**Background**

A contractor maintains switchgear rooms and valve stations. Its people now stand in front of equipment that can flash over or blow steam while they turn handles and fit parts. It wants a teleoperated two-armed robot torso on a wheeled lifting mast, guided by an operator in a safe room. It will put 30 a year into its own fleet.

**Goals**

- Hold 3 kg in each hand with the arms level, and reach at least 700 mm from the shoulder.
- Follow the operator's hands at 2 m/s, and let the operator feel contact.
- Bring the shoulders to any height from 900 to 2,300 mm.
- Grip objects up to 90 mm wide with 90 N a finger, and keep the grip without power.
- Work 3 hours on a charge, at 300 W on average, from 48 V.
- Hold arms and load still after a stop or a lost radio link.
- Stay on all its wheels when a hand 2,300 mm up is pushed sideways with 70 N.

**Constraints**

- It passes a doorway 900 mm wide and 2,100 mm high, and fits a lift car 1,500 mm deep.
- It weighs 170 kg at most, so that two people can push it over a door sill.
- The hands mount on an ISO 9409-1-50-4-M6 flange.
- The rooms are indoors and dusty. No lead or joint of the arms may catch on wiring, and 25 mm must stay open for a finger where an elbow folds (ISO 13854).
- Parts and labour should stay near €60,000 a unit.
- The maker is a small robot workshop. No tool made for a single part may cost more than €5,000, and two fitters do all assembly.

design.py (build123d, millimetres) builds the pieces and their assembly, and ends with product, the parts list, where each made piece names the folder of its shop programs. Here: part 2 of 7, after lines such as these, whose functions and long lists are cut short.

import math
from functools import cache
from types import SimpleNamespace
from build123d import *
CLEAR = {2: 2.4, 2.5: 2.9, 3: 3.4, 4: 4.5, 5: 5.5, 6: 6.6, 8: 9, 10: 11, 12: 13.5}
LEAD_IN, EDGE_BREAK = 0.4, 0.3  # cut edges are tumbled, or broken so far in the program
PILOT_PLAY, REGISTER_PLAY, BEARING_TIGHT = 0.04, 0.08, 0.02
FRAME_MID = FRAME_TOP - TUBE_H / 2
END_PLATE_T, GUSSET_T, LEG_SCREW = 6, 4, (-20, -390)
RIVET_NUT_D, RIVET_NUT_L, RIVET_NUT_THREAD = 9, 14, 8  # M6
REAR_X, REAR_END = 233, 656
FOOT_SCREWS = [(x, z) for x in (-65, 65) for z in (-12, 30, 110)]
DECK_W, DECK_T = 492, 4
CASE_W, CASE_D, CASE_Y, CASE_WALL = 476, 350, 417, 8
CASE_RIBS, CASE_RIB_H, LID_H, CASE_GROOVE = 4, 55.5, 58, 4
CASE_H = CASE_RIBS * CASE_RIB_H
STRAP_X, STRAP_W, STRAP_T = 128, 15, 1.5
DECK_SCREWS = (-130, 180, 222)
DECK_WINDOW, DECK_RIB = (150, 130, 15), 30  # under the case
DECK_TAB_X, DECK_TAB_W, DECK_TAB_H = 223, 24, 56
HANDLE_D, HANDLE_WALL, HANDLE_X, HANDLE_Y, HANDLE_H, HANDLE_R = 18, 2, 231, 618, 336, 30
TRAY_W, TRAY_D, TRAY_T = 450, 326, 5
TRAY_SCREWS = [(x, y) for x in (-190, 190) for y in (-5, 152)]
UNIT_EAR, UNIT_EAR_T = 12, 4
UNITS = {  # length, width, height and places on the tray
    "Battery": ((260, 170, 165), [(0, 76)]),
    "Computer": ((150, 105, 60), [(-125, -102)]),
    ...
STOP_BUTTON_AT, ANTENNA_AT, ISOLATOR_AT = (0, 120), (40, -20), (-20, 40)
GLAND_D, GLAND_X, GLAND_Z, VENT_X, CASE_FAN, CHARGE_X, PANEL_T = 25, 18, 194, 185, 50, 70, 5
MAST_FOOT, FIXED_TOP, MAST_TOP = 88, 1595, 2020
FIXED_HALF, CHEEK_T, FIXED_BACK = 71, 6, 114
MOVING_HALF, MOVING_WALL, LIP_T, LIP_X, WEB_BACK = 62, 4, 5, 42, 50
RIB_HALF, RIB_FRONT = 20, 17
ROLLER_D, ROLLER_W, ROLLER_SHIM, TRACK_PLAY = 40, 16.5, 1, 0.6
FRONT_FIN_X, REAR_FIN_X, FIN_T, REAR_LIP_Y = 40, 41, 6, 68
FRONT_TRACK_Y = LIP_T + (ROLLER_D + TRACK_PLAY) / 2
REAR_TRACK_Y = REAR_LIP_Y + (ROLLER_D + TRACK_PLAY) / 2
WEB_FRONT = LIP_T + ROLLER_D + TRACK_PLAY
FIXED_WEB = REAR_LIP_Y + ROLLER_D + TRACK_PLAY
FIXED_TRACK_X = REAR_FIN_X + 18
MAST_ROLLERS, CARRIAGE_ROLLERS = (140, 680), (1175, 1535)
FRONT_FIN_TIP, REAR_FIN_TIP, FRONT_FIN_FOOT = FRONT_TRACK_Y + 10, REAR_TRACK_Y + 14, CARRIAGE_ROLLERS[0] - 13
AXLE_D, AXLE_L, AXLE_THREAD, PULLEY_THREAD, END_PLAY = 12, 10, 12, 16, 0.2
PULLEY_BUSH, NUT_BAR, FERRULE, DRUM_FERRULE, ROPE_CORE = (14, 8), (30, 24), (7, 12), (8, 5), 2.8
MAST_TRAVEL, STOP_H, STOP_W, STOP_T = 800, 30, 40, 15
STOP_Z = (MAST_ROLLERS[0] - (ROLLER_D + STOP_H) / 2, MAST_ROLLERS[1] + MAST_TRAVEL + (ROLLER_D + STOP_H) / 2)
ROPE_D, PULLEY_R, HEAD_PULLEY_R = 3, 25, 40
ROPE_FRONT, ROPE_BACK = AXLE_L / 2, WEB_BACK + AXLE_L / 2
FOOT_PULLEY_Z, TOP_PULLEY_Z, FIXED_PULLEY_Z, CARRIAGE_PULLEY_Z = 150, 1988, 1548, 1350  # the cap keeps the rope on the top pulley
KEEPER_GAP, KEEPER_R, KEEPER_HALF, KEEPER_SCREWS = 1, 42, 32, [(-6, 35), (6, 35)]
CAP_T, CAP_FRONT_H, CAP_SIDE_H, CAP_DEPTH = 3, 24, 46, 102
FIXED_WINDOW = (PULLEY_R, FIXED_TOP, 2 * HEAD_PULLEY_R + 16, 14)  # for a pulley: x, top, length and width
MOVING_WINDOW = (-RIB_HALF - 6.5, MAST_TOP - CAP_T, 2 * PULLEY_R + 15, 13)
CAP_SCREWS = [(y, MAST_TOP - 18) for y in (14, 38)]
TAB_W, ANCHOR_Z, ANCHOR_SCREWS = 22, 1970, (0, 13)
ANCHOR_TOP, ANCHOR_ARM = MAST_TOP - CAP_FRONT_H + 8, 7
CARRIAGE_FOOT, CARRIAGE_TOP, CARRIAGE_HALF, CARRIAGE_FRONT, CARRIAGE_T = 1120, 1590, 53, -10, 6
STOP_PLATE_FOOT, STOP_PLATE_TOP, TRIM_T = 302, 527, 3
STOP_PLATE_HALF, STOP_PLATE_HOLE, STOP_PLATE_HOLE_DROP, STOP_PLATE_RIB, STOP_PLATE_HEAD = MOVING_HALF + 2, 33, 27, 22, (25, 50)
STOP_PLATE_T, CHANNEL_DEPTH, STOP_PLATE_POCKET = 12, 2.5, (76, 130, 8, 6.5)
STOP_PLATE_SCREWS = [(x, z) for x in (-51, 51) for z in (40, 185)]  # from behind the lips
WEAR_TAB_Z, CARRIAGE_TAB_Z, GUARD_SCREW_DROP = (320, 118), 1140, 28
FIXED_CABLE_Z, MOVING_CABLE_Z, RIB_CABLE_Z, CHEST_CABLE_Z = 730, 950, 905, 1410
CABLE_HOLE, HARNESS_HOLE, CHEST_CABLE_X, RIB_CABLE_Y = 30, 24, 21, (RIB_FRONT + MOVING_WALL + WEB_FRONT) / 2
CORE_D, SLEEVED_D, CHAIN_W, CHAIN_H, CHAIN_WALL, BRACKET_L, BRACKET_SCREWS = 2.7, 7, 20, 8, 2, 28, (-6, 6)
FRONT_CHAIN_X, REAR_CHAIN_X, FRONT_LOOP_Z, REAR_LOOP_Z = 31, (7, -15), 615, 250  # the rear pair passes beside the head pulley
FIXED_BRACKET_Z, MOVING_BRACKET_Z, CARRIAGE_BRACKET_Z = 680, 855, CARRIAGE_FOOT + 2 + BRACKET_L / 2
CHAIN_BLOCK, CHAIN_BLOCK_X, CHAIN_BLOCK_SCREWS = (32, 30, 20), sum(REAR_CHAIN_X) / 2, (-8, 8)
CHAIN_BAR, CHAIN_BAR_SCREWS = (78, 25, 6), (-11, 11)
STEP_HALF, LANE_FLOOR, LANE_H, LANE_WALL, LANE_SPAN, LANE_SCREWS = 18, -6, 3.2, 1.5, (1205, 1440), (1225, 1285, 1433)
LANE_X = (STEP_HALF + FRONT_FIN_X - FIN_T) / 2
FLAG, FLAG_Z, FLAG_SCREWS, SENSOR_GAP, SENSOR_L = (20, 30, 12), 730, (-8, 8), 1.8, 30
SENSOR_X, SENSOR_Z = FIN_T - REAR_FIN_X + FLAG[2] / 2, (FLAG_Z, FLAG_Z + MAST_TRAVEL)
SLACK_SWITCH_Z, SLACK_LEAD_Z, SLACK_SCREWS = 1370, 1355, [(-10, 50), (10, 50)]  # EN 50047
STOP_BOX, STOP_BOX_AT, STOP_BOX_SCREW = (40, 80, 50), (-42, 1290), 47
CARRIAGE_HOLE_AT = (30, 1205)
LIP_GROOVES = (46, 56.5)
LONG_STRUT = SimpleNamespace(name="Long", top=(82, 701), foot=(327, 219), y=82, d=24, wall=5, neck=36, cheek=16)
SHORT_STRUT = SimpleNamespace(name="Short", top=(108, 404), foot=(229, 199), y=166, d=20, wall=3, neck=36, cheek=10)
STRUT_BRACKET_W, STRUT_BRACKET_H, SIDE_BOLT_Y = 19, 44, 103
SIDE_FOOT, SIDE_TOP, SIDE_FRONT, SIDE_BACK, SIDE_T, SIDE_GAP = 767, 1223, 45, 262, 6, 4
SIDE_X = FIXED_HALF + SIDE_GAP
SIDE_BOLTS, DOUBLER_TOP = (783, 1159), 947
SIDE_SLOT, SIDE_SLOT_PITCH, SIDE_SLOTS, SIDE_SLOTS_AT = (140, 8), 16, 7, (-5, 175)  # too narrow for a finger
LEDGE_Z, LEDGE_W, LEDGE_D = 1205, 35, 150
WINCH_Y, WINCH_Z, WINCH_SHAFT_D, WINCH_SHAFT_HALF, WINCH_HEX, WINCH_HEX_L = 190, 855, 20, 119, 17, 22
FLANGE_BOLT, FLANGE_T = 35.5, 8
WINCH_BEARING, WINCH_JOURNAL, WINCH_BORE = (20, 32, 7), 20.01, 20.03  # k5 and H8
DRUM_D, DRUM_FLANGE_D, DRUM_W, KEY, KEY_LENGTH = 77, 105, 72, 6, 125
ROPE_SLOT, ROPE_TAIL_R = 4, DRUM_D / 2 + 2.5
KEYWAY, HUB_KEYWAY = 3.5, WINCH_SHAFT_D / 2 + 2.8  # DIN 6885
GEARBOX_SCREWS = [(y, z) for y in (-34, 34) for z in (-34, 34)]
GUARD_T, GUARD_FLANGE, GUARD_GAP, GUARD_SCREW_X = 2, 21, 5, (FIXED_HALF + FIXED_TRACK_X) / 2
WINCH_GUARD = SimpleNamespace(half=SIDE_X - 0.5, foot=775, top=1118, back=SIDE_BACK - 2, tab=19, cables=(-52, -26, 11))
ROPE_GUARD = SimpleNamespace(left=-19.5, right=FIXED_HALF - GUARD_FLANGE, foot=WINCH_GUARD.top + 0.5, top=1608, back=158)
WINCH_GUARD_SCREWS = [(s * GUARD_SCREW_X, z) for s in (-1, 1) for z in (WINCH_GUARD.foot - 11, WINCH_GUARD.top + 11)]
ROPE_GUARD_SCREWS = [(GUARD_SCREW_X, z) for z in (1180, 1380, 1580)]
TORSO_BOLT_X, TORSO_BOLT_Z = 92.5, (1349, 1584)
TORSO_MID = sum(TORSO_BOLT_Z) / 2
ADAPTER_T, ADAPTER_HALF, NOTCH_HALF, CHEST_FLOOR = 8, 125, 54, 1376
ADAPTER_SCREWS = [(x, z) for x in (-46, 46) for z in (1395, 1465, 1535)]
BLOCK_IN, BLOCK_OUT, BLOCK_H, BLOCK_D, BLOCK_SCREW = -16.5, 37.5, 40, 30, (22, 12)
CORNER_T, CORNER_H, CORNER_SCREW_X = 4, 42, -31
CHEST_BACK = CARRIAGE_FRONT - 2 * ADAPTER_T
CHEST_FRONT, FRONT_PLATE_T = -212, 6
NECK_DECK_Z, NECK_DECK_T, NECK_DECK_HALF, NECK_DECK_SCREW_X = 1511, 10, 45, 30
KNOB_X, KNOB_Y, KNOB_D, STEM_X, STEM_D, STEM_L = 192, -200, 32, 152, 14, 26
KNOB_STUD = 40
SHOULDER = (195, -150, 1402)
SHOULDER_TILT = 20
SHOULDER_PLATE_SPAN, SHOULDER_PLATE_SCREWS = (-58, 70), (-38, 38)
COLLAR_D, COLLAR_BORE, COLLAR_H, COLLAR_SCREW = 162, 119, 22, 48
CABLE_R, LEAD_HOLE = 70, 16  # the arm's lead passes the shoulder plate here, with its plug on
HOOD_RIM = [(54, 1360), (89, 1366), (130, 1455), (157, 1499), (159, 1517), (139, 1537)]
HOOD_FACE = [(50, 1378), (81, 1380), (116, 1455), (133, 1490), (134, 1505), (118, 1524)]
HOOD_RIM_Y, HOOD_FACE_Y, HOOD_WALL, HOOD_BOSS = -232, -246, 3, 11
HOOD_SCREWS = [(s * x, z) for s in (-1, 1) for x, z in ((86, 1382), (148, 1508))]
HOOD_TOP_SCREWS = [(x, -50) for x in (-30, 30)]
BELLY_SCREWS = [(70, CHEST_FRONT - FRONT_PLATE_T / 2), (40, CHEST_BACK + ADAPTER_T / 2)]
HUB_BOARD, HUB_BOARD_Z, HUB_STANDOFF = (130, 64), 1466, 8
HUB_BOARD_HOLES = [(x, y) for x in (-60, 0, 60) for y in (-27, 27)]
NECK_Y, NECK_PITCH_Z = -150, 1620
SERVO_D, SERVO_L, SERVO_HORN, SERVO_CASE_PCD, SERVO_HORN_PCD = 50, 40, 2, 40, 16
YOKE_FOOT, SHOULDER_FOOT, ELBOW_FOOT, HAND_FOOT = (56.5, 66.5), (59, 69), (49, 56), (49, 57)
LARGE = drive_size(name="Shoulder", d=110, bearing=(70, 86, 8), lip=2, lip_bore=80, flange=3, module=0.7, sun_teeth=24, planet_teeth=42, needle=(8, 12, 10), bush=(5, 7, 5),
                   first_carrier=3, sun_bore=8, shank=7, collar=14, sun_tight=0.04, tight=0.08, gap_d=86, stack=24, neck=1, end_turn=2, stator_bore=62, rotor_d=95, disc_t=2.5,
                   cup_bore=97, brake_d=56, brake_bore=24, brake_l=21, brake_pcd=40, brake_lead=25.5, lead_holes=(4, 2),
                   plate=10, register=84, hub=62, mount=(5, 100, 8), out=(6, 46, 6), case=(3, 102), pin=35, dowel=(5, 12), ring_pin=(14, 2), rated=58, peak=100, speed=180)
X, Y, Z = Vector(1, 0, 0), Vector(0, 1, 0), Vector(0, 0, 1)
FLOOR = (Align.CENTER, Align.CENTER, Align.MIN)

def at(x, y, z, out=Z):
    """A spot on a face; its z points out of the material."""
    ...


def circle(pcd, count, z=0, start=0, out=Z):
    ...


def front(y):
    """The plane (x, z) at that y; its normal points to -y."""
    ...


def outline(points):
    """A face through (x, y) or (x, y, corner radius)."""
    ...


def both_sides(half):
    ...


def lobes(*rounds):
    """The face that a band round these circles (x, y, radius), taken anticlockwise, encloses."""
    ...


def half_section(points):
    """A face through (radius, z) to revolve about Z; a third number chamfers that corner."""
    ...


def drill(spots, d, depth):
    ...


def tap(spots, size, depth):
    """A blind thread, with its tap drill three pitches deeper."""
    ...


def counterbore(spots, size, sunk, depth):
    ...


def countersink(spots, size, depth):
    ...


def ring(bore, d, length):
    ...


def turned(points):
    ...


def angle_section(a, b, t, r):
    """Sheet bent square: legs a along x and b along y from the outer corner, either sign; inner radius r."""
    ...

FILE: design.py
# Deck and case

def make_deck():
    edge, back = -CASE_D / 2 - 2 * DECK_T, REAR_END - CASE_Y
    with BuildPart() as part:
        tab = [(DECK_TAB_X - DECK_TAB_W / 2, edge + 12), (DECK_TAB_X - DECK_TAB_W / 2, edge + 8),
               (DECK_TAB_X + DECK_TAB_W / 2, edge + 8), (DECK_TAB_X + DECK_TAB_W / 2, edge + 12)]
        relief = DECK_TAB_X - DECK_TAB_W / 2 - 5
        extrude(outline(both_sides([(relief, edge - 8, 3), (relief, edge + 12), *tab, (DECK_W / 2, edge + 12, 3), (DECK_W / 2, back, 8)])), DECK_T)
        for s in (-1, 1):
            extrude(Plane.YZ.offset(s * DECK_TAB_X) * Pos(edge, 0) * angle_section(10, DECK_TAB_H, DECK_T, DECK_T), DECK_TAB_W / 2, both=True)
        with BuildSketch():
            with GridLocations(2 * STRAP_X, CASE_D - 2 * CASE_GROOVE + 5, 2, 2):
                RectangleRounded(STRAP_W + 5, 5, 1.5)
            with GridLocations(DECK_WINDOW[0] + DECK_RIB, DECK_WINDOW[1] + DECK_RIB, 2, 2):
                RectangleRounded(*DECK_WINDOW)
        extrude(amount=DECK_T, mode=Mode.SUBTRACT)
        countersink([at(s * REAR_X, y, DECK_T) for s in (-1, 1) for y in DECK_SCREWS], 6, DECK_T)
        drill([at(x, y, DECK_T) for x, y in TRAY_SCREWS], RIVET_NUT_D, DECK_T)
    return part.part


def make_handle_rail():
    with BuildPart() as part:
        with BuildLine(Plane.XZ) as path:
            FilletPolyline((-HANDLE_X, 0), (-HANDLE_X, HANDLE_H), (HANDLE_X, HANDLE_H), (HANDLE_X, 0), radius=HANDLE_R)
        with BuildSketch():
            with Locations((-HANDLE_X, 0)):
                Circle(HANDLE_D / 2)
                Circle(HANDLE_D / 2 - HANDLE_WALL, mode=Mode.SUBTRACT)
        sweep(path=path.line)
    return part.part


def ribbed_box(tiers, tier_h):
    """Tiers of three rounded blocks round a core; the straps lie in the two upright grooves."""
    groove = STRAP_W / 2 + 0.5
    with BuildPart() as part:
        for x0, x1 in ((-CASE_W / 2, -STRAP_X - groove), (groove - STRAP_X, STRAP_X - groove), (STRAP_X + groove, CASE_W / 2)):
            with Locations(*[((x0 + x1) / 2, 0, (k + 0.5) * tier_h) for k in range(tiers)]):
                Box(x1 - x0, CASE_D, tier_h - 1)
        fillet(part.edges(), 7)
        with BuildSketch():
            RectangleRounded(CASE_W - 2 * CASE_GROOVE, CASE_D - 2 * CASE_GROOVE, 8)
        extrude(amount=tiers * tier_h)
    return part.part


def make_case():
    with BuildPart() as part:
        add(ribbed_box(CASE_RIBS, CASE_RIB_H))
        with BuildSketch(Plane.XY.offset(CASE_WALL)):
            RectangleRounded(CASE_W - 2 * CASE_WALL, CASE_D - 2 * CASE_WALL, 6)
        extrude(amount=CASE_H, mode=Mode.SUBTRACT)
        drill([at(s * GLAND_X, -CASE_D / 2, GLAND_Z, -Y) for s in (-3, -1, 1, 3)], GLAND_D, CASE_WALL)
        drill([at(x, y, CASE_WALL) for x, y in TRAY_SCREWS], CLEAR[6], CASE_WALL)
        with BuildSketch(front(CASE_D / 2)):  # vents
            with Locations((-VENT_X, GLAND_Z), (VENT_X, GLAND_Z), (VENT_X, GLAND_Z - 2 * CASE_RIB_H)):
                with GridLocations(10, 0, 4, 1):
                    SlotOverall(32, 8, rotation=90)
        extrude(amount=CASE_WALL, mode=Mode.SUBTRACT)
        drill([at(-VENT_X, CASE_D / 2, GLAND_Z, Y) * p for p in fan_spots(CASE_FAN, 0)], CLEAR[3], CASE_WALL)
        drill([at(CHARGE_X, CASE_D / 2, GLAND_Z, Y)], 22.3, CASE_WALL)
    return part.part


def make_case_lid():
    with BuildPart() as part:
        add(ribbed_box(1, LID_H))
        with BuildPart() as lugs:
            with Locations(*[(s * x, CASE_D / 2 - 40, LID_H) for s in (-1, 1) for x in (100, 155)]):
                Box(36, 44, 36)
            fillet(lugs.edges(), 8)
        with BuildSketch():
            RectangleRounded(CASE_W - 2 * CASE_WALL, CASE_D - 2 * CASE_WALL, 6)
        extrude(amount=LID_H - PANEL_T, mode=Mode.SUBTRACT)
        drill([at(*STOP_BUTTON_AT, LID_H), at(*ISOLATOR_AT, LID_H)], 22.3, PANEL_T)  # IEC 60947-5-1 panel holes
        drill([at(*ANTENNA_AT, LID_H)], 16.3, PANEL_T)
    return part.part


def make_lashing_strap():
    deep, high = CASE_D - 2 * CASE_GROOVE, DECK_T + CASE_H + LID_H
    with BuildPart() as part:
        with BuildSketch(Plane.YZ):
            with Locations((0, high / 2)):
                RectangleRounded(deep + 2 * STRAP_T, high + 2 * STRAP_T, STRAP_T)
                Rectangle(deep, high, mode=Mode.SUBTRACT)
            with Locations((-40, high + 6)):
                RectangleRounded(60, 11, 4)
        extrude(amount=STRAP_W / 2, both=True)
    return part.part


def unit_screws(name):
    length, width, _ = UNITS[name][0]
    return [(s * (length + UNIT_EAR) / 2, y) for s in (-1, 1) for y in ((-60, 60) if width > 150 else (0,))]


def unit(name):
    """A boxed electrical unit with a mounting ear at each end."""
    length, width, height = UNITS[name][0]
    with BuildPart() as part:
        Box(length, width, height, align=FLOOR)
        fillet(part.edges().group_by(Axis.Z)[-1], 2)
        Box(length + 2 * UNIT_EAR, width, UNIT_EAR_T, align=FLOOR)
        with Locations((0, 0, height)):
            Box(0.6 * length, 12, 8, align=FLOOR)
        drill([at(x, y, UNIT_EAR_T) for x, y in unit_screws(name)], CLEAR[4], UNIT_EAR_T)
    return part.part


def make_tray():
    with BuildPart() as part:
        with BuildSketch():
            RectangleRounded(TRAY_W, TRAY_D, 8)
        extrude(amount=TRAY_T)
        drill([at(x, y, TRAY_T) for x, y in TRAY_SCREWS], CLEAR[6], TRAY_T)
        drill([at(x + u, y + v, TRAY_T) for name, (_, spots) in UNITS.items() for x, y in spots for u, v in unit_screws(name)], 4, TRAY_T)
    return part.part


def make_stop_button():
    return turned([(0, -40), (11, -40), (11, 0), (15, 0), (15, 12), (9, 12), (9, 20), (20, 20), (20, 32, 5), (0, 32)])


def make_isolator():
    with BuildPart() as part:
        revolve(half_section([(0, -35), (11, -35), (11, 0), (22, 0), (22, 10, 2), (0, 10)]), Axis.Z)
        Box(10, 40, 26, align=FLOOR)
    return part.part


def make_charging_socket():
    return turned([(0, -25), (11, -25), (11, 0), (14, 0), (14, 8, 1), (0, 8)])


def make_antenna():
    return turned([(0, -14), (8, -14), (8, 0), (18, 0), (18, 8), (12, 70, 4), (0, 70)])


def make_cable_gland():
    return turned([(8.5, -8), (GLAND_D / 2, -8), (GLAND_D / 2, 0), (15, 0), (15, 25, 3), (8.5, 25)])


# Mast; the three profiles are drawn at their heights above the floor

def pulley_window(y, x, top, length, width):
    with BuildSketch(front(y)) as window:
        with Locations((x, top)):
            SlotOverall(2 * length, width, rotation=90)
    return window.sketch


def make_fixed_section():
    inner, lip = FIXED_HALF - CHEEK_T, REAR_LIP_Y - 6
    half = [(FIXED_HALF, FIXED_BACK, 2), (FIXED_HALF, 0, 2), (inner, 0, 1), (inner, lip, 1), (REAR_FIN_X + 2, lip, 1),
            (REAR_FIN_X + 2, REAR_LIP_Y, 1), (FIXED_TRACK_X, REAR_LIP_Y, 1), (FIXED_TRACK_X, FIXED_WEB, 1)]
    wall = FIXED_HALF - FIXED_TRACK_X
    with BuildPart() as part:
        extrude(Plane.XY.offset(MAST_FOOT) * outline(both_sides(half)), FIXED_TOP - MAST_FOOT)
        bolts = [*[(REAR_TRACK_Y, z) for z in SIDE_BOLTS], (SIDE_BOLT_Y, LONG_STRUT.top[1]), (SIDE_BOLT_Y, SHORT_STRUT.top[1])]
        drill([at(s * FIXED_HALF, y, z, X * s) for s in (-1, 1) for y, z in bolts], 8, wall)
        countersink([at(s * FIXED_HALF, REAR_TRACK_Y, z, X * s) for s in (-1, 1) for z in STOP_Z], 10, wall)
        tap([at(x, FIXED_BACK, FRAME_MID + z, Y) for x, z in FOOT_SCREWS], 6, 16)
        drill([at(0, FIXED_BACK, FIXED_CABLE_Z, Y)], CABLE_HOLE, FIXED_BACK - FIXED_WEB)
        drill([at(RIB_HALF - 10, FIXED_BACK, FIXED_PULLEY_Z + k * 18, Y) for k in (-1, 1)], CLEAR[8], FIXED_BACK - FIXED_WEB)
        drill([at(x, FIXED_BACK, FIXED_BRACKET_Z + z, Y) for x in REAR_CHAIN_X for z in BRACKET_SCREWS], 3, FIXED_BACK - FIXED_WEB)
        drill([at(SENSOR_X, FIXED_BACK, z, Y) for z in SENSOR_Z], 8.2, FIXED_BACK - FIXED_WEB)
        switches = [*[(x, SLACK_SWITCH_Z + z) for x, z in SLACK_SCREWS], *[(STOP_BOX_AT[0], STOP_BOX_AT[1] + k * STOP_BOX_SCREW) for k in (-1, 1)]]
        drill([at(x, FIXED_BACK, z, Y) for x, z in switches], 4, FIXED_BACK - FIXED_WEB)
        tap([at(x, FIXED_BACK, z, Y) for x, z in (*WINCH_GUARD_SCREWS, *ROPE_GUARD_SCREWS)], 4, 10)
        extrude(pulley_window(FIXED_BACK, *FIXED_WINDOW), FIXED_BACK - FIXED_WEB, mode=Mode.SUBTRACT)
    return part.part


def flag_screws():
    return [at(-REAR_FIN_X, REAR_FIN_TIP - FLAG[0] / 2, FLAG_Z + z, -X) for z in FLAG_SCREWS]


def make_moving_section():
    inner, fin, top = MOVING_HALF - MOVING_WALL, REAR_FIN_X - FIN_T, MAST_TOP - CAP_T
    grooves = [p for x in LIP_GROOVES for p in ((x - 1.5, 0), (x - 0.7, 0.8), (x + 0.7, 0.8), (x + 1.5, 0))]
    half = [(RIB_HALF - 4, RIB_FRONT, 0.5), (RIB_HALF - 4, RIB_FRONT - 3, 1), (RIB_HALF, RIB_FRONT - 3, 1), (RIB_HALF, WEB_FRONT, 1), (inner, WEB_FRONT, 1),
            (inner, LIP_T, 1), (LIP_X, LIP_T, 1), (LIP_X, 0, 1), *grooves, (MOVING_HALF, 0, 3), (MOVING_HALF, WEB_BACK, 2), (REAR_FIN_X, WEB_BACK, 2),
            (REAR_FIN_X, REAR_FIN_TIP, 1), (fin, REAR_FIN_TIP, 1), (fin, WEB_BACK, 2)]
    hollow = [(RIB_HALF - MOVING_WALL, RIB_FRONT + MOVING_WALL, 0.5), (RIB_HALF - MOVING_WALL, WEB_FRONT, 1)]
    pulley_y, web = ROPE_FRONT + PULLEY_R, WEB_BACK - WEB_FRONT
    with BuildPart() as part:
        with BuildSketch(Plane.XY.offset(MAST_FOOT)):
            add(outline(both_sides(half)))
            add(outline(both_sides(hollow)), mode=Mode.SUBTRACT)
        extrude(amount=top - CAP_T - MAST_FOOT)
        drill([at(s * REAR_FIN_X, REAR_TRACK_Y, z, X * s) for s in (-1, 1) for z in MAST_ROLLERS], 10, FIN_T)
        drill([at(0, WEB_BACK, FOOT_PULLEY_Z, Y)], 10.2, web)
        drill([at(x, WEB_BACK, FOOT_PULLEY_Z - z, Y) for x, z in KEEPER_SCREWS], CLEAR[4], web)
        drill([at(-RIB_HALF, pulley_y, TOP_PULLEY_Z, -X)], 10.2, MOVING_WALL)
        drill([at(-MOVING_HALF, pulley_y, TOP_PULLEY_Z, -X)], 20, MOVING_WALL)  # way in for the top pulley's axle
        drill([at(s * MOVING_HALF, y, z, X * s) for s in (-1, 1) for y, z in CAP_SCREWS], 4, MOVING_WALL)
        drill([at(0, RIB_FRONT, z, -Y) for z in (WEAR_TAB_Z[1], *[ANCHOR_Z + k for k in ANCHOR_SCREWS])], CLEAR[5], MOVING_WALL)
        drill([at(x, 0, STOP_PLATE_FOOT + z, -Y) for x, z in STOP_PLATE_SCREWS], CLEAR[4], LIP_T)
        drill([at(x, WEB_BACK, STOP_PLATE_FOOT + z, Y) for x, z in STOP_PLATE_SCREWS], 10.5, web)  # ways in for the stop plate's screws
        drill([at(0, WEB_BACK, MOVING_CABLE_Z, Y)], CABLE_HOLE, web)
        for x in (MOVING_HALF, RIB_HALF + 1):  # the harnesses leave the rib here
            drill([at(s * x, RIB_CABLE_Y, RIB_CABLE_Z, X * s) for s in (-1, 1)], HARNESS_HOLE, MOVING_WALL + 2)
        drill([at(s * FRONT_CHAIN_X, WEB_BACK, MOVING_BRACKET_Z + z, Y) for s in (-1, 1) for z in BRACKET_SCREWS], 3, web)
        drill([at(CHAIN_BLOCK_X, WEB_BACK, MOVING_BRACKET_Z + z, Y) for z in CHAIN_BLOCK_SCREWS], 4, web)
        countersink(flag_screws(), 4, FIN_T)
        extrude(pulley_window(WEB_BACK, *MOVING_WINDOW), web + 1, mode=Mode.SUBTRACT)
    return part.part


def make_carriage():
    face, back, fin = CARRIAGE_FRONT, CARRIAGE_FRONT + CARRIAGE_T, FRONT_FIN_X - FIN_T
    grooves = [p for x in (19, 38) for p in ((x - 2, face), (x - 1, face + 1), (x + 1, face + 1), (x + 2, face))]
    half = [*grooves, (CARRIAGE_HALF, face, 1), (CARRIAGE_HALF, back, 1), (FRONT_FIN_X, back, 1), (FRONT_FIN_X, FRONT_FIN_TIP, 1),
            (fin, FRONT_FIN_TIP, 1), (fin, LANE_FLOOR, 0.5), (STEP_HALF, LANE_FLOOR, 0.5), (STEP_HALF, 0, 1)]
    with BuildPart() as part:
        extrude(Plane.XY.offset(CARRIAGE_FOOT) * outline(both_sides(half)), CARRIAGE_TOP - CARRIAGE_FOOT)
        drill([at(s * FRONT_FIN_X, FRONT_TRACK_Y, z, X * s) for s in (-1, 1) for z in CARRIAGE_ROLLERS], 10, FIN_T)
        drill([at(0, face, CARRIAGE_PULLEY_Z, -Y)], 10, -face)
        drill([at(0, face, z, -Y) for z in (CARRIAGE_TAB_Z, CARRIAGE_PULLEY_Z - GUARD_SCREW_DROP)], 5, -face)
        drill([at(x, face, CARRIAGE_PULLEY_Z - z, -Y) for x, z in KEEPER_SCREWS], 4, -face)
        drill([at(s * CHEST_CABLE_X, face, CHEST_CABLE_Z, -Y) for s in (-1, 1)], HARNESS_HOLE, -face)
        drill([at(s * CARRIAGE_HOLE_AT[0], face, CARRIAGE_HOLE_AT[1], -Y) for s in (-1, 1)], 2.5, LANE_FLOOR - face)
        tap([*[at(x, 0, CARRIAGE_BRACKET_Z, Y) for x in CHAIN_BAR_SCREWS], *[at(0, 0, z, Y) for z in LANE_SCREWS]], 3, 6.8)
        with Locations((0, 0, FRONT_FIN_FOOT)):  # room for the chains' brackets
            Box(2 * CARRIAGE_HALF, FRONT_FIN_TIP, FRONT_FIN_FOOT - CARRIAGE_FOOT, align=(Align.CENTER, Align.MIN, Align.MAX), mode=Mode.SUBTRACT)
        drill([at(x, face, z, -Y) for x, z in ADAPTER_SCREWS], 6, CARRIAGE_T)
    return part.part


def make_mast_cap():
    half = MOVING_HALF + CAP_T
    with BuildPart() as part:
        top = [(half, 0, 2 * CAP_T), (half, -CAP_SIDE_H), (MOVING_HALF, -CAP_SIDE_H), (MOVING_HALF, -CAP_T, CAP_T)]
        extrude(front(CAP_DEPTH) * outline(both_sides(top)), CAP_DEPTH - CAP_T - 1)
        extrude(Plane.YZ * Pos(-CAP_T, 0) * angle_section(12, -CAP_FRONT_H, CAP_T, CAP_T), MOVING_HALF - CAP_T, both=True)
        with Locations((0, -CAP_T / 2, -CAP_FRONT_H)):
            Box(2 * half, CAP_T, CAP_FRONT_H - 2 * CAP_T, align=FLOOR)
        countersink([at(s * half, y, z - MAST_TOP, X * s) for s in (-1, 1) for y, z in CAP_SCREWS], 4, CAP_T)
    return part.part


def make_rope_anchor():
    """The bright tab under the cap; its arm behind the cap takes the rope's ferrule."""
    r, arm, deep = TAB_W / 2, ANCHOR_TOP - ANCHOR_ARM - ANCHOR_Z, RIB_FRONT - 0.5
    with BuildPart() as part:
        extrude(outline([(-r, -r, r - 0.1), (r, -r, r - 0.1), (r, arm, 3.5), (PULLEY_R + 7, arm), (PULLEY_R + 7, arm + ANCHOR_ARM), (-r, arm + ANCHOR_ARM)]), deep)
        with Locations((r + 4, 0, 0)):
            Box(40, 100, 4, align=(Align.MIN, Align.CENTER, Align.MIN), mode=Mode.SUBTRACT)
        counterbore([at(0, k, deep) for k in ANCHOR_SCREWS], 5, 5, deep)
        drill([at(PULLEY_R, arm + ANCHOR_ARM, RIB_FRONT - ROPE_FRONT, Y)], ROPE_D + 0.5, ANCHOR_ARM)
    return part.part


def make_carriage_tab():
    r = TAB_W / 2
    with BuildPart() as part:
        extrude(outline(both_sides([(r, -19, 1), (r, 15, r - 0.1)])), TRIM_T)
        drill([at(0, 0, TRIM_T)], CLEAR[5], TRIM_T)
        drill([at(0, -9, TRIM_T)], 3.2, TRIM_T)
    return part.part


def make_wear_tab():
    with BuildPart() as part:
        extrude(outline(both_sides([(13.5, -18, 1), (13.5, 17, 5)])), TRIM_T)
        drill([at(0, 0, TRIM_T)], CLEAR[5], TRIM_T)
    return part.part


def make_pulley_plate():
    with BuildPart() as part:
        extrude(outline(both_sides([(19, -40, 18), (19, 22, 2)])), TRIM_T)
        drill([at(0, 0, TRIM_T)], CLEAR[10], TRIM_T)
        drill([at(0, -GUARD_SCREW_DROP, TRIM_T)], CLEAR[5], TRIM_T)
    return part.part


def make_stop_plate():
    """The carriage comes down on its upper edge. Two shallow channels carry on the lines of the mast."""
    high, (head, drop) = STOP_PLATE_TOP - STOP_PLATE_FOOT, STOP_PLATE_HEAD
    channel = [(STOP_PLATE_RIB, 0), (LIP_X, 0), (LIP_X, high), (head, high), (head, high - drop, 8), (STOP_PLATE_RIB, high - drop - 6, 8)]
    with BuildPart() as part:
        with BuildSketch(), Locations((0, high / 2)):
            RectangleRounded(2 * STOP_PLATE_HALF, high, 2)
        extrude(amount=STOP_PLATE_T)
        with BuildSketch(Plane.XY.offset(STOP_PLATE_T)):
            add([outline([(s * x, *rest) for x, *rest in channel]) for s in (-1, 1)])
        extrude(amount=-CHANNEL_DEPTH, mode=Mode.SUBTRACT)
        with BuildSketch(), Locations((0, high / 2 - 10)):  # lightens it
            RectangleRounded(*STOP_PLATE_POCKET[:3])
        extrude(amount=STOP_PLATE_POCKET[3], mode=Mode.SUBTRACT)
        drill([at(0, high - STOP_PLATE_HOLE_DROP, STOP_PLATE_T)], STOP_PLATE_HOLE, STOP_PLATE_T)
        drill([at(0, WEAR_TAB_Z[0] - STOP_PLATE_FOOT, STOP_PLATE_T)], 5, STOP_PLATE_T)
        tap([at(x, z, 0, -Z) for x, z in STOP_PLATE_SCREWS], 4, 7.5)
    return part.part


def make_mast_stop():
    with BuildPart() as part:
        Box(STOP_W - 4, STOP_H, STOP_T, align=FLOOR)
        drill([at(0, 0, STOP_T)], 10, STOP_T)
    return part.part


def make_top_nut_bar():
    """Lies in the rib's hollow, and takes the screws of top pulley and rope anchor."""
    x, y = MOVING_WALL - RIB_HALF, RIB_FRONT + MOVING_WALL
    with BuildPart() as part:
        with Locations((x, y, ANCHOR_Z + 10)):
            Box(*NUT_BAR, 40, align=(Align.MIN, Align.MIN, Align.CENTER))
        drill([at(x, ROPE_FRONT + PULLEY_R, TOP_PULLEY_Z, -X)], 10, NUT_BAR[0])
        drill([at(0, y, ANCHOR_Z + k, -Y) for k in ANCHOR_SCREWS], 5, NUT_BAR[1])
    return part.part


def make_foot_nut_bar():
    with BuildPart() as part:
        with Locations((0, WEB_FRONT, FOOT_PULLEY_Z - 14)):
            Box(*NUT_BAR, 60, align=(Align.CENTER, Align.MAX, Align.CENTER))
        drill([at(0, WEB_FRONT, FOOT_PULLEY_Z, Y)], 10, NUT_BAR[1])
        drill([at(0, WEB_FRONT, WEAR_TAB_Z[1], Y)], 5, NUT_BAR[1])
        tap([at(x, WEB_FRONT, FOOT_PULLEY_Z - z, Y) for x, z in KEEPER_SCREWS], 4, 12)
    return part.part


def keeper_r(pitch_r):
    """A keeper stands so close to a pulley's rim that slack rope cannot leave the groove."""
    return pitch_r + ROPE_D + KEEPER_GAP


def make_pulley_block():
    y = FIXED_WEB - ROPE_BACK - HEAD_PULLEY_R
    with BuildPart() as part:
        with Locations((0, y, -28)):
            Box(20, 25, 83, align=(Align.MAX, Align.MAX, Align.MIN))
        drill([at(0, 0, 0, X)], 10, 20)
        drill([at(0, 0, keeper_r(HEAD_PULLEY_R) + 3, X)], 6, 20)
        drill([at(-10, y, k * 18, Y) for k in (-1, 1)], 8, 25)
    return part.part


def make_rope_keeper():
    with BuildPart() as part:
        with BuildSketch():
            Circle(KEEPER_R)
            Circle(keeper_r(PULLEY_R), mode=Mode.SUBTRACT)
            with Locations((0, 10)):
                Rectangle(2 * KEEPER_HALF, KEEPER_R, align=(Align.CENTER, Align.MIN), mode=Mode.INTERSECT)
        extrude(amount=AXLE_L)
        countersink([at(x, y, AXLE_L) for x, y in KEEPER_SCREWS], 4, AXLE_L)
    return part.part


def make_chain_bracket():
    """The end link of an energy chain; the comb that the cores are tied to is left off"""
    with BuildPart() as part:
        Box(CHAIN_W, BRACKET_L, CHAIN_H, align=FLOOR)
        with Locations((0, 0, CHAIN_WALL)):
            Box(CHAIN_W - 2 * CHAIN_WALL, BRACKET_L, CHAIN_H, align=FLOOR, mode=Mode.SUBTRACT)
        countersink([at(0, y, CHAIN_WALL) for y in BRACKET_SCREWS], 3, CHAIN_WALL)
    return part.part


def make_chain_block():
    """Holds the rear chains off the moving section's web, clear of rope and foot pulley."""
    with BuildPart() as part:
        Box(*CHAIN_BLOCK, align=FLOOR)
        countersink([at(0, y, CHAIN_BLOCK[2]) for y in CHAIN_BLOCK_SCREWS], 4, CHAIN_BLOCK[2])
        tap([at(x - CHAIN_BLOCK_X, y, CHAIN_BLOCK[2]) for x in REAR_CHAIN_X for y in BRACKET_SCREWS], 3, 6)
    return part.part


def make_chain_bar():
    """Holds the front chains on the carriage, its own thickness behind the stop plate."""
    with BuildPart() as part:
        Box(*CHAIN_BAR, align=FLOOR)
        countersink([at(x, 0, CHAIN_BAR[2]) for x in CHAIN_BAR_SCREWS], 3, CHAIN_BAR[2])
        drill([at(s * FRONT_CHAIN_X, y, CHAIN_BAR[2]) for s in (-1, 1) for y in BRACKET_SCREWS], 3, CHAIN_BAR[2])
    return part.part


def make_lane_cover():
    """Two troughs on three bridges. They shut the cores into the carriage's lanes, under pulley, keeper and rope."""
    (low, high), wide, roof = LANE_SPAN, FRONT_FIN_X - FIN_T - STEP_HALF - 1, LANE_FLOOR + LANE_H
    with BuildPart() as part:
        with BuildSketch(Plane.XY.offset(low)), Locations((-LANE_X, LANE_FLOOR), (LANE_X, LANE_FLOOR)):
            Rectangle(wide, LANE_H + LANE_WALL, align=(Align.CENTER, Align.MIN))
            Rectangle(wide - 2 * LANE_WALL, LANE_H, align=(Align.CENTER, Align.MIN), mode=Mode.SUBTRACT)
        extrude(amount=high - low)
        bridge = outline(both_sides([(STEP_HALF + 0.5, 0), (STEP_HALF + 0.5, roof), (STEP_HALF + 3, roof), (STEP_HALF + 3, 2, 1.5)]))
        for z in LANE_SCREWS:
            extrude(Pos(0, 0, z) * bridge, 6, both=True)
        drill([at(0, 2, z, Y) for z in LANE_SCREWS], CLEAR[3], 2)
    return part.part

def make_switch_flag():
    """The steel target of both limit switches."""
    with BuildPart() as part:
        Box(*FLAG, align=FLOOR)
        drill([at(0, y, FLAG[2]) for y in FLAG_SCREWS], 4, FLAG[2])
    return part.part


def make_slack_rope_switch():
    """The taut rope holds its sprung lever back; drawn as one piece"""
    with BuildPart() as part:
        Box(30, 30, 60, align=(Align.CENTER, Align.MIN, Align.MIN))
        with Locations((0, 15, 60)):
            Box(26, 26, 22, align=FLOOR)
        extrude(Plane.YZ.offset(13) * lobes((15, 71, 6), (12.4, 101, 4)), 3)
        with Locations(at(PULLEY_R, 12.4, 101, X)):
            Cylinder(9, 18)
        drill([at(x, 30, z, Y) for x, z in SLACK_SCREWS], CLEAR[4], 30)
    return part.part


def make_mast_limit_switch():
    return turned([(0, 0), (4, 0, 0.3), (4, SENSOR_L), (3.2, SENSOR_L), (3.2, SENSOR_L + 7), (0, SENSOR_L + 7)])


def make_stop_button_box():
    with BuildPart() as part:
        with BuildSketch():
            RectangleRounded(*STOP_BOX[:2], 6)
        extrude(amount=STOP_BOX[2])
        with BuildSketch():
            RectangleRounded(20, 2 * STOP_BOX_SCREW + 12, 4)
        extrude(amount=TRIM_T)
        Box(STOP_BOX[0] - 6, STOP_BOX[1] - 6, STOP_BOX[2] - 8, align=FLOOR, mode=Mode.SUBTRACT)
        drill([at(0, 0, STOP_BOX[2])], 22, 8)
        drill([at(0, k * STOP_BOX_SCREW, TRIM_T) for k in (-1, 1)], CLEAR[4], TRIM_T)
        drill([at(0, k * STOP_BOX[1] / 2, 14, Y * k) for k in (-1, 1)], 16, 3)
    return part.part


def make_mast_roller():
    bore, r, seat = AXLE_D / 2 + 0.1, ROLLER_D / 2, AXLE_L - 2 * END_PLAY
    return turned([(bore, 0, LEAD_IN), (11, 0), (11, 3), (r, 3, 1), (r, ROLLER_W, 1.5), (9.5, ROLLER_W), (9.5, seat), (bore, seat)])


def pulley(pitch_r):
    bore, wide, rim, groove = PULLEY_BUSH[0] / 2, AXLE_L - 2 * END_PLAY, pitch_r + ROPE_D, ROPE_D + 0.2
    with BuildPart() as part:
        revolve(half_section([(bore, 0, LEAD_IN), (rim, 0, 0.5), (rim, wide, 0.5), (bore, wide, LEAD_IN)]), Axis.Z)
        with BuildSketch(Plane.XZ):
            with Locations((rim, wide / 2)):
                SlotOverall(3 * ROPE_D, groove)
        revolve(axis=Axis.Z, mode=Mode.SUBTRACT)
    return part.part


def shoulder_screw(d, length, size, thread):
    """Low head; z = 0 is the shoulder that seats on the work."""
    with BuildPart() as part:
        revolve(half_section([(0, -thread), (size / 2, -thread, 0.5), (size / 2, 0), (d / 2, 0), (d / 2, length), (0.75 * d, length),
                              (0.75 * d, length + 3, 0.4), (0, length + 3)]), Axis.Z)
        with BuildSketch(Plane.XY.offset(length + 3)):
            RegularPolygon(d / 4, 6, major_radius=False)
        extrude(amount=-2.5, mode=Mode.SUBTRACT)
    return part.part


# Winch; plates are drawn about the drum's axis, x to the rear and y up

def winch_holes(t):
    drill([at(0, 0, t)], 30, t)
    drill([at(y, z, t) for y, z in GEARBOX_SCREWS], CLEAR[6], t)
    drill([at(REAR_TRACK_Y - WINCH_Y, SIDE_BOLTS[0] - WINCH_Z, t)], CLEAR[8], t)


def make_side_plate():
    a, b, foot, top = SIDE_FRONT - WINCH_Y, SIDE_BACK - WINCH_Y, SIDE_FOOT - WINCH_Z, SIDE_TOP - WINCH_Z
    with BuildPart() as part:
        extrude(outline([(a, foot, 8), (b, foot, 20), (b, top - 110, 20), (a + LEDGE_D + 15, top, 8), (a, top, 8)]), SIDE_T)
        with BuildSketch():
            with Locations(SIDE_SLOTS_AT), GridLocations(SIDE_SLOT_PITCH, 0, SIDE_SLOTS, 1):
                SlotOverall(*SIDE_SLOT, rotation=90)
        extrude(amount=SIDE_T, mode=Mode.SUBTRACT)
        winch_holes(SIDE_T)
        drill([at(REAR_TRACK_Y - WINCH_Y, SIDE_BOLTS[1] - WINCH_Z, SIDE_T)], CLEAR[8], SIDE_T)
        drill([at(0, k * FLANGE_BOLT, SIDE_T) for k in (-1, 1)], 5, SIDE_T)
    return part.part


def make_doubler():
    a, b, foot, top = SIDE_FRONT - WINCH_Y, SIDE_BACK - WINCH_Y, SIDE_FOOT - WINCH_Z, DOUBLER_TOP - WINCH_Z
    with BuildPart() as part:
        extrude(outline([(a, foot, 8), (b, foot, 20), (b, top, 8), (a, top, 8)]), TRIM_T)
        winch_holes(TRIM_T)
        drill([at(0, k * FLANGE_BOLT, TRIM_T) for k in (-1, 1)], CLEAR[5], TRIM_T)
    return part.part


def make_ledge():
    with BuildPart() as part:
        extrude(outline([(0, -LEDGE_D / 2), (LEDGE_W, -LEDGE_D / 2, 3), (LEDGE_W, LEDGE_D / 2, 3), (0, LEDGE_D / 2)]), SIDE_T)
    return part.part


def make_ledge_gusset():
    with BuildPart() as part:
        extrude(outline([(0, 0), (0, -14), (LEDGE_W - 5, -3), (LEDGE_W - 5, 0)]), GUSSET_T)
    return part.part


def make_winch_shaft():
    r = WINCH_JOURNAL / 2
    with BuildPart() as part:
        revolve(half_section([(0, -WINCH_SHAFT_HALF), (r, -WINCH_SHAFT_HALF, 1), (r, WINCH_SHAFT_HALF, 1), (0, WINCH_SHAFT_HALF)]), Axis.Z)
        with Locations(*[(0, k * (WINCH_HEX / 2 + 5), s * WINCH_SHAFT_HALF) for s in (-1, 1) for k in (-1, 1)]):  # spanner flats
            Box(WINCH_SHAFT_D, 10, 2 * WINCH_HEX_L, mode=Mode.SUBTRACT)
        with BuildSketch(front(WINCH_SHAFT_D / 2)):  # DIN 6885 keyway
            SlotOverall(KEY_LENGTH, KEY, rotation=90)
        extrude(amount=KEYWAY, mode=Mode.SUBTRACT)
    return part.part


def make_winch_key():
    with BuildPart() as part:
        with BuildSketch(front(WINCH_SHAFT_D / 2 + 2.5)):
            SlotOverall(KEY_LENGTH, KEY, rotation=90)
        extrude(amount=KEY)
    return part.part


def keyed(points):
    with BuildPart() as part:
        revolve(half_section(points), Axis.Z)
        Box(KEY, HUB_KEYWAY, 400, align=(Align.CENTER, Align.MIN, Align.CENTER), mode=Mode.SUBTRACT)
    return part.part


def make_winch_drum():
    """The rope's ferrule hooks behind the slot in the inner flange."""
    bore, core, rim = WINCH_BORE / 2, DRUM_D / 2, DRUM_FLANGE_D / 2
    with BuildPart() as part:
        add(keyed([(bore, 0, 0.5), (rim, 0, 1), (rim, 5), (core, 5), (core, DRUM_W - 5), (rim, DRUM_W - 5), (rim, DRUM_W, 1), (20, DRUM_W),
                   (20, SIDE_X - 1), (bore, SIDE_X - 1, 0.5)]))
        with BuildSketch():
            with Locations((0, -rim)):
                SlotCenterToCenter(2 * (rim - ROPE_TAIL_R), ROPE_SLOT, rotation=90)
        extrude(amount=5, mode=Mode.SUBTRACT)
    return part.part


def make_rope_coil():
    with BuildPart() as part:
        add(ring(DRUM_D, DRUM_D + 2 * ROPE_D, 9 * ROPE_D))  # nine turns as one ring
        with Locations((0, -ROPE_TAIL_R, -5 - DRUM_FERRULE[1])):
            Cylinder(ROPE_CORE / 2, 5 + DRUM_FERRULE[1] + ROPE_D, align=FLOOR)
    return part.part


def make_winch_gearmotor():
    with BuildPart() as part:
        with BuildSketch(Plane.XY.offset(-SIDE_X)):
            with Locations((10, 0)):
                RectangleRounded(110, 92, 10)
        extrude(amount=SIDE_X - 6)
        with BuildSketch(Plane.XZ.offset(-46)):
            with Locations((32, -SIDE_X / 2 - 3)):
                Circle(31)
        extrude(amount=-200)
        drill([at(0, 0, 0)], 35.1, SIDE_X)
        drill([at(y, z, -SIDE_X, -Z) for y, z in GEARBOX_SCREWS], 6, 14)
    return part.part


def make_winch_output():
    return keyed([(WINCH_BORE / 2, 1 - SIDE_X), (17.5, 1 - SIDE_X), (17.5, 0), (WINCH_BORE / 2, 0)])


def make_bearing_flange():
    with BuildPart() as part:
        extrude(lobes((0, -FLANGE_BOLT, 10), (0, 0, 25), (0, FLANGE_BOLT, 10), (0, 0, 25)), FLANGE_T)
        drill([at(0, 0, FLANGE_T)], 25, FLANGE_T)
        drill([at(0, 0, 0, -Z)], WINCH_BEARING[1] - BEARING_TIGHT, WINCH_BEARING[2])
        drill([at(0, k * FLANGE_BOLT, FLANGE_T) for k in (-1, 1)], CLEAR[5], FLANGE_T)
    return part.part


def winch_guard_notches():
    """Below (-1) and above (1): between the tabs, for the cables and for the rope, each from x to x and so far off the mast."""
    between = WINCH_GUARD.half - WINCH_GUARD.tab
    rope = (PULLEY_R - 13, ROPE_GUARD.right - GUARD_T, ROPE_GUARD.back - GUARD_T - FIXED_BACK)
    return [*[(side, notch) for side in (-1, 1) for notch in ((-between, between, GUARD_GAP), WINCH_GUARD.cables)], (1, rope)]


def make_winch_guard():
    """Closes the room between the side plates below, behind and above; drawn in place."""
    g, t = WINCH_GUARD, GUARD_T
    mid, half = (g.foot + g.top) / 2, (g.top - g.foot) / 2
    hat = [(half, g.back, 2 * t), (half, FIXED_BACK + t, t), (half + GUARD_FLANGE - t, FIXED_BACK + t), (half + GUARD_FLANGE - t, FIXED_BACK),
           (half - t, FIXED_BACK, 2 * t), (half - t, g.back - t, t)]
    with BuildPart() as part:
        extrude(Plane((0, 0, mid), x_dir=Z, z_dir=-X) * outline(both_sides(hat)), g.half, both=True)
        for side, (left, right, deep) in winch_guard_notches():
            with Locations((left, FIXED_BACK, mid + side * half)):
                Box(right - left, deep, 2 * GUARD_FLANGE, align=(Align.MIN, Align.MIN, Align.CENTER), mode=Mode.SUBTRACT)
        drill([at(x, FIXED_BACK + t, z, Y) for x, z in WINCH_GUARD_SCREWS], CLEAR[4], t)
    return part.part


def rope_guard_roof():
    """The flap over the head pulley. Its steps pass the moving section's fin and the chains."""
    g = ROPE_GUARD
    left, right, root = g.left + 2 * GUARD_T + 1, g.right - 2 * GUARD_T - 1, g.back - 2 * GUARD_T
    fin, chains = REAR_FIN_X - FIN_T - 3, WEB_BACK + CHAIN_BLOCK[2] + CHAIN_H + 6
    return [(left, root), (left, chains), (RIB_HALF, chains), (RIB_HALF, ROPE_BACK + 4), (fin, ROPE_BACK + 4), (fin, REAR_FIN_TIP + 3), (right, REAR_FIN_TIP + 3), (right, root)]


def make_rope_guard():
    """A channel over rope, slack-rope switch and head pulley; drawn in place."""
    g, t, roof = ROPE_GUARD, GUARD_T, rope_guard_roof()
    channel = [(g.left, FIXED_BACK), (g.left, g.back, 2 * t), (g.right, g.back, 2 * t), (g.right, FIXED_BACK + t, t), (FIXED_HALF, FIXED_BACK + t), (FIXED_HALF, FIXED_BACK),
               (g.right - t, FIXED_BACK, 2 * t), (g.right - t, g.back - t, t), (g.left + t, g.back - t, t), (g.left + t, FIXED_BACK)]
    with BuildPart() as part:
        extrude(Pos(0, 0, g.foot) * outline(channel), g.top - 2 * t - g.foot)
        extrude(Plane.YZ.offset(roof[0][0]) * Pos(g.back, g.top) * angle_section(-3 * t, -3 * t, t, t), roof[-1][0] - roof[0][0])
        extrude(Pos(0, 0, g.top - t) * outline(roof), t)
        with Locations((g.right - t, FIXED_BACK, g.foot)):  # passes the winch guard's tab
            Box(GUARD_FLANGE + t, GUARD_GAP, GUARD_FLANGE, align=Align.MIN, mode=Mode.SUBTRACT)
        with Locations((g.left, FIXED_BACK, SLACK_LEAD_Z)):  # for the switch's lead
            Box(t, GUARD_GAP, 2 * GUARD_GAP, align=(Align.MIN, Align.MIN, Align.CENTER), mode=Mode.SUBTRACT)
        drill([at(x, FIXED_BACK + t, z, Y) for x, z in ROPE_GUARD_SCREWS], CLEAR[4], t)
    return part.part


# Chest; its plates stand upright as they do on the carriage

def corners():
    """Each torso bolt's place, with the signs of its outward side and of its end."""
    return [(s * TORSO_BOLT_X, z, s, k) for s in (-1, 1) for z, k in zip(TORSO_BOLT_Z, (-1, 1))]


def shoulder_frame(side):
    """At the shoulder's centre; -z runs outward along the first axis."""
    return Pos(side * SHOULDER[0], *SHOULDER[1:]) * Rot(0, side * (SHOULDER_TILT - 90), 0)


def shoulder_seat(side):
    """The first drive's mounting face: z outward, y up the chest's sloping side."""
    return shoulder_frame(side) * Pos(0, 0, YOKE_FOOT[1] + LARGE.link_z) * Rot(0, 180, 0) * Rot(0, 0, 90 * side)


def on_shoulder_plate(up, out):
    p = (shoulder_seat(1) * Pos(0, up, out)).position
    return p.X, p.Z


def frame_screws():
    edges = [on_shoulder_plate(up, LARGE.plate / 2) for up in SHOULDER_PLATE_SCREWS]
    return [(s * x, z) for s in (-1, 1) for x, z in (*edges, (NECK_DECK_SCREW_X, NECK_DECK_Z))]


def eared_plate():
    low, high = TORSO_BOLT_Z[0] - 19, TORSO_BOLT_Z[1] + 19
    top = 2 * TORSO_MID - CHEST_FLOOR
    return outline(both_sides([(NOTCH_HALF, CHEST_FLOOR, 5), (NOTCH_HALF, low, 2), (ADAPTER_HALF, low, 2), (ADAPTER_HALF, 1410, 5), (152, 1470, 5), (152, 1490, 5),
                               (ADAPTER_HALF, 1510, 5), (ADAPTER_HALF, high, 2), (NOTCH_HALF, high, 2), (NOTCH_HALF, top, 5)]))


def make_adapter_plate():
    y = CARRIAGE_FRONT - ADAPTER_T
    with BuildPart() as part:
        extrude(front(CARRIAGE_FRONT) * eared_plate(), ADAPTER_T)
        with BuildSketch(front(CARRIAGE_FRONT)):
            with Locations((-88, TORSO_MID), (88, TORSO_MID)):
                RectangleRounded(44, 130, 12)
        extrude(amount=ADAPTER_T, mode=Mode.SUBTRACT)
        drill([at(x, y, z, -Y) for x, z, _, _ in corners()], CLEAR[12], ADAPTER_T)
        drill([at(s * CHEST_CABLE_X, y, CHEST_CABLE_Z, -Y) for s in (-1, 1)], HARNESS_HOLE, ADAPTER_T)
        countersink([at(x, y, z, -Y) for x, z in ADAPTER_SCREWS], 6, ADAPTER_T)
        countersink([at(x + s * BLOCK_SCREW[0], y, z - k * BLOCK_SCREW[1], -Y) for x, z, s, k in corners()], 6, ADAPTER_T)
    return part.part


def make_corner_block():
    """Takes a torso bolt; drawn as the lower one on the side of +x."""
    with BuildPart() as part:
        with Locations(((BLOCK_IN + BLOCK_OUT) / 2, 0, 0)):
            Box(BLOCK_OUT - BLOCK_IN, BLOCK_D, BLOCK_H)
        drill([at(0, -BLOCK_D / 2, 0, -Y)], 12, BLOCK_D)
        drill([at(BLOCK_SCREW[0], -BLOCK_D / 2, BLOCK_SCREW[1], -Y)], 6, BLOCK_D)
        tap([at(BLOCK_OUT, 0, 0, X)], 10, 19)
        tap([at(0, 0, -BLOCK_H / 2, -Z)], 6, 8)
    return part.part


def make_corner_bracket():
    deep = CORNER_T + 2 * ADAPTER_T + BLOCK_D
    with BuildPart() as part:
        section = angle_section(NOTCH_HALF - TORSO_BOLT_X - BLOCK_OUT - CORNER_T, deep, CORNER_T, CORNER_T)
        extrude(Pos(BLOCK_OUT + CORNER_T, -CORNER_T) * section, CORNER_H / 2, both=True)
        drill([at(0, -CORNER_T, 0, -Y)], CLEAR[12], CORNER_T)
        drill([at(CORNER_SCREW_X, -CORNER_T, 0, -Y)], CLEAR[6], CORNER_T)
        drill([at(BLOCK_OUT + CORNER_T, 2 * ADAPTER_T + BLOCK_D / 2, 0, X)], CLEAR[10], CORNER_T)
    return part.part


def make_chest_back_plate():
    y = CHEST_BACK + ADAPTER_T
    with BuildPart() as part:
        extrude(front(y) * eared_plate(), ADAPTER_T)
        drill([at(x, y, z, Y) for x, z, _, _ in corners()], CLEAR[12], ADAPTER_T)
        drill([at(x + s * CORNER_SCREW_X, y, z, Y) for x, z, s, _ in corners()], 6, ADAPTER_T)
        drill([at(s * CHEST_CABLE_X, y, CHEST_CABLE_Z, Y) for s in (-1, 1)], HARNESS_HOLE, ADAPTER_T)
        drill([at(x, y, HUB_BOARD_Z + z, Y) for x, z in HUB_BOARD_HOLES], 3, ADAPTER_T)
        countersink([at(x, y, z, Y) for x, z in frame_screws()], 5, ADAPTER_T)
        tap([at(s * BELLY_SCREWS[1][0], BELLY_SCREWS[1][1], CHEST_FLOOR, -Z) for s in (-1, 1)], 3, 8)
    return part.part


def make_chest_front_plate():
    y, top = CHEST_FRONT - FRONT_PLATE_T, NECK_DECK_Z + NECK_DECK_T / 2
    with BuildPart() as part:
        with BuildSketch(front(CHEST_FRONT)):
            add(outline(both_sides([(117, CHEST_FLOOR, 4), (STEM_X, 1472, 4), (STEM_X, top, 4)])))
            add(outline(both_sides([(72, CHEST_FLOOR + 24, 10), (108, top - 26, 10)])), mode=Mode.SUBTRACT)
        extrude(amount=FRONT_PLATE_T)
        countersink([at(x, y, z, -Y) for x, z in frame_screws()], 5, FRONT_PLATE_T)
        drill([at(x, y, z, -Y) for x, z in HOOD_SCREWS], 3, FRONT_PLATE_T)
        tap([at(s * BELLY_SCREWS[0][0], BELLY_SCREWS[0][1], CHEST_FLOOR, -Z) for s in (-1, 1)], 3, 8)
    return part.part


def shoulder_plate(side):
    ends = [side * (y - SHOULDER[1]) for y in (CHEST_FRONT, CHEST_BACK)]
    low, high = SHOULDER_PLATE_SPAN
    with BuildPart() as part:
        extrude(outline([(ends[0], low), (ends[1], low), (ends[1], high), (ends[0], high)]), LARGE.plate)
        drive_seat(LARGE, Location())
        drill([at(side * CABLE_R, 0, LARGE.plate)], LEAD_HOLE, LARGE.plate)
        drill([at(u * COLLAR_SCREW, v * COLLAR_SCREW, LARGE.plate) for u in (-1, 1) for v in (-1, 1)], 3, LARGE.plate)
        tap([at(x, up, LARGE.plate / 2, X * math.copysign(1, x)) for x in ends for up in SHOULDER_PLATE_SCREWS], 5, 11.5)
    return part.part


def make_neck_deck():
    a, b, arm = CHEST_FRONT - NECK_Y, CHEST_BACK - NECK_Y, 2 * KNOB_Y - CHEST_FRONT - NECK_Y
    top = NECK_DECK_T / 2
    with BuildPart() as part:
        extrude(outline(both_sides([(STEM_X, a), (STEM_X, arm), (NECK_DECK_HALF, arm, 10), (NECK_DECK_HALF, b)])), top, both=True)
        drill(circle(SERVO_CASE_PCD, 4, top, 45), CLEAR[3], NECK_DECK_T)
        drill([at(0, 0, top), at(0, 40, top)], 24, NECK_DECK_T)
        drill([at(x, y - NECK_Y, top) for x, y in HOOD_TOP_SCREWS], 3, NECK_DECK_T)
        tap([at(s * NECK_DECK_SCREW_X, y, 0, out) for s in (-1, 1) for y, out in ((a, -Y), (b, Y))], 5, 12)
        tap([at(s * STEM_X, KNOB_Y - NECK_Y, 0, X * s) for s in (-1, 1)], 6, 16)
    return part.part


def make_knob_stem():
    return turned([(CLEAR[6] / 2, 0), (STEM_D / 2, 0, 0.5), (STEM_D / 2, STEM_L, 0.5), (CLEAR[6] / 2, STEM_L)])


def make_ball_knob():
    centre = KNOB_X - STEM_X - STEM_L
    with BuildPart() as part:
        with Locations((0, 0, centre)):
            Sphere(KNOB_D / 2)
        split(bisect_by=Plane.XY)
        Cylinder(3, KNOB_STUD, align=(Align.CENTER, Align.CENTER, Align.MAX))
    return part.part


def hood_body(wall):
    """The chest cover's faceted front and its roof, or the room inside them."""
    def shrunk(points, y):
        face = outline(both_sides(points))
        return front(y) * (Face(face.outer_wire().offset_2d(-wall, kind=Kind.INTERSECTION)) if wall else face)
    with BuildPart() as part:
        loft([shrunk(HOOD_RIM, CHEST_BACK - 1 + wall), shrunk(HOOD_RIM, HOOD_RIM_Y + wall), shrunk(HOOD_FACE, HOOD_FACE_Y + 1.5 * wall)], ruled=True)
    return part.part
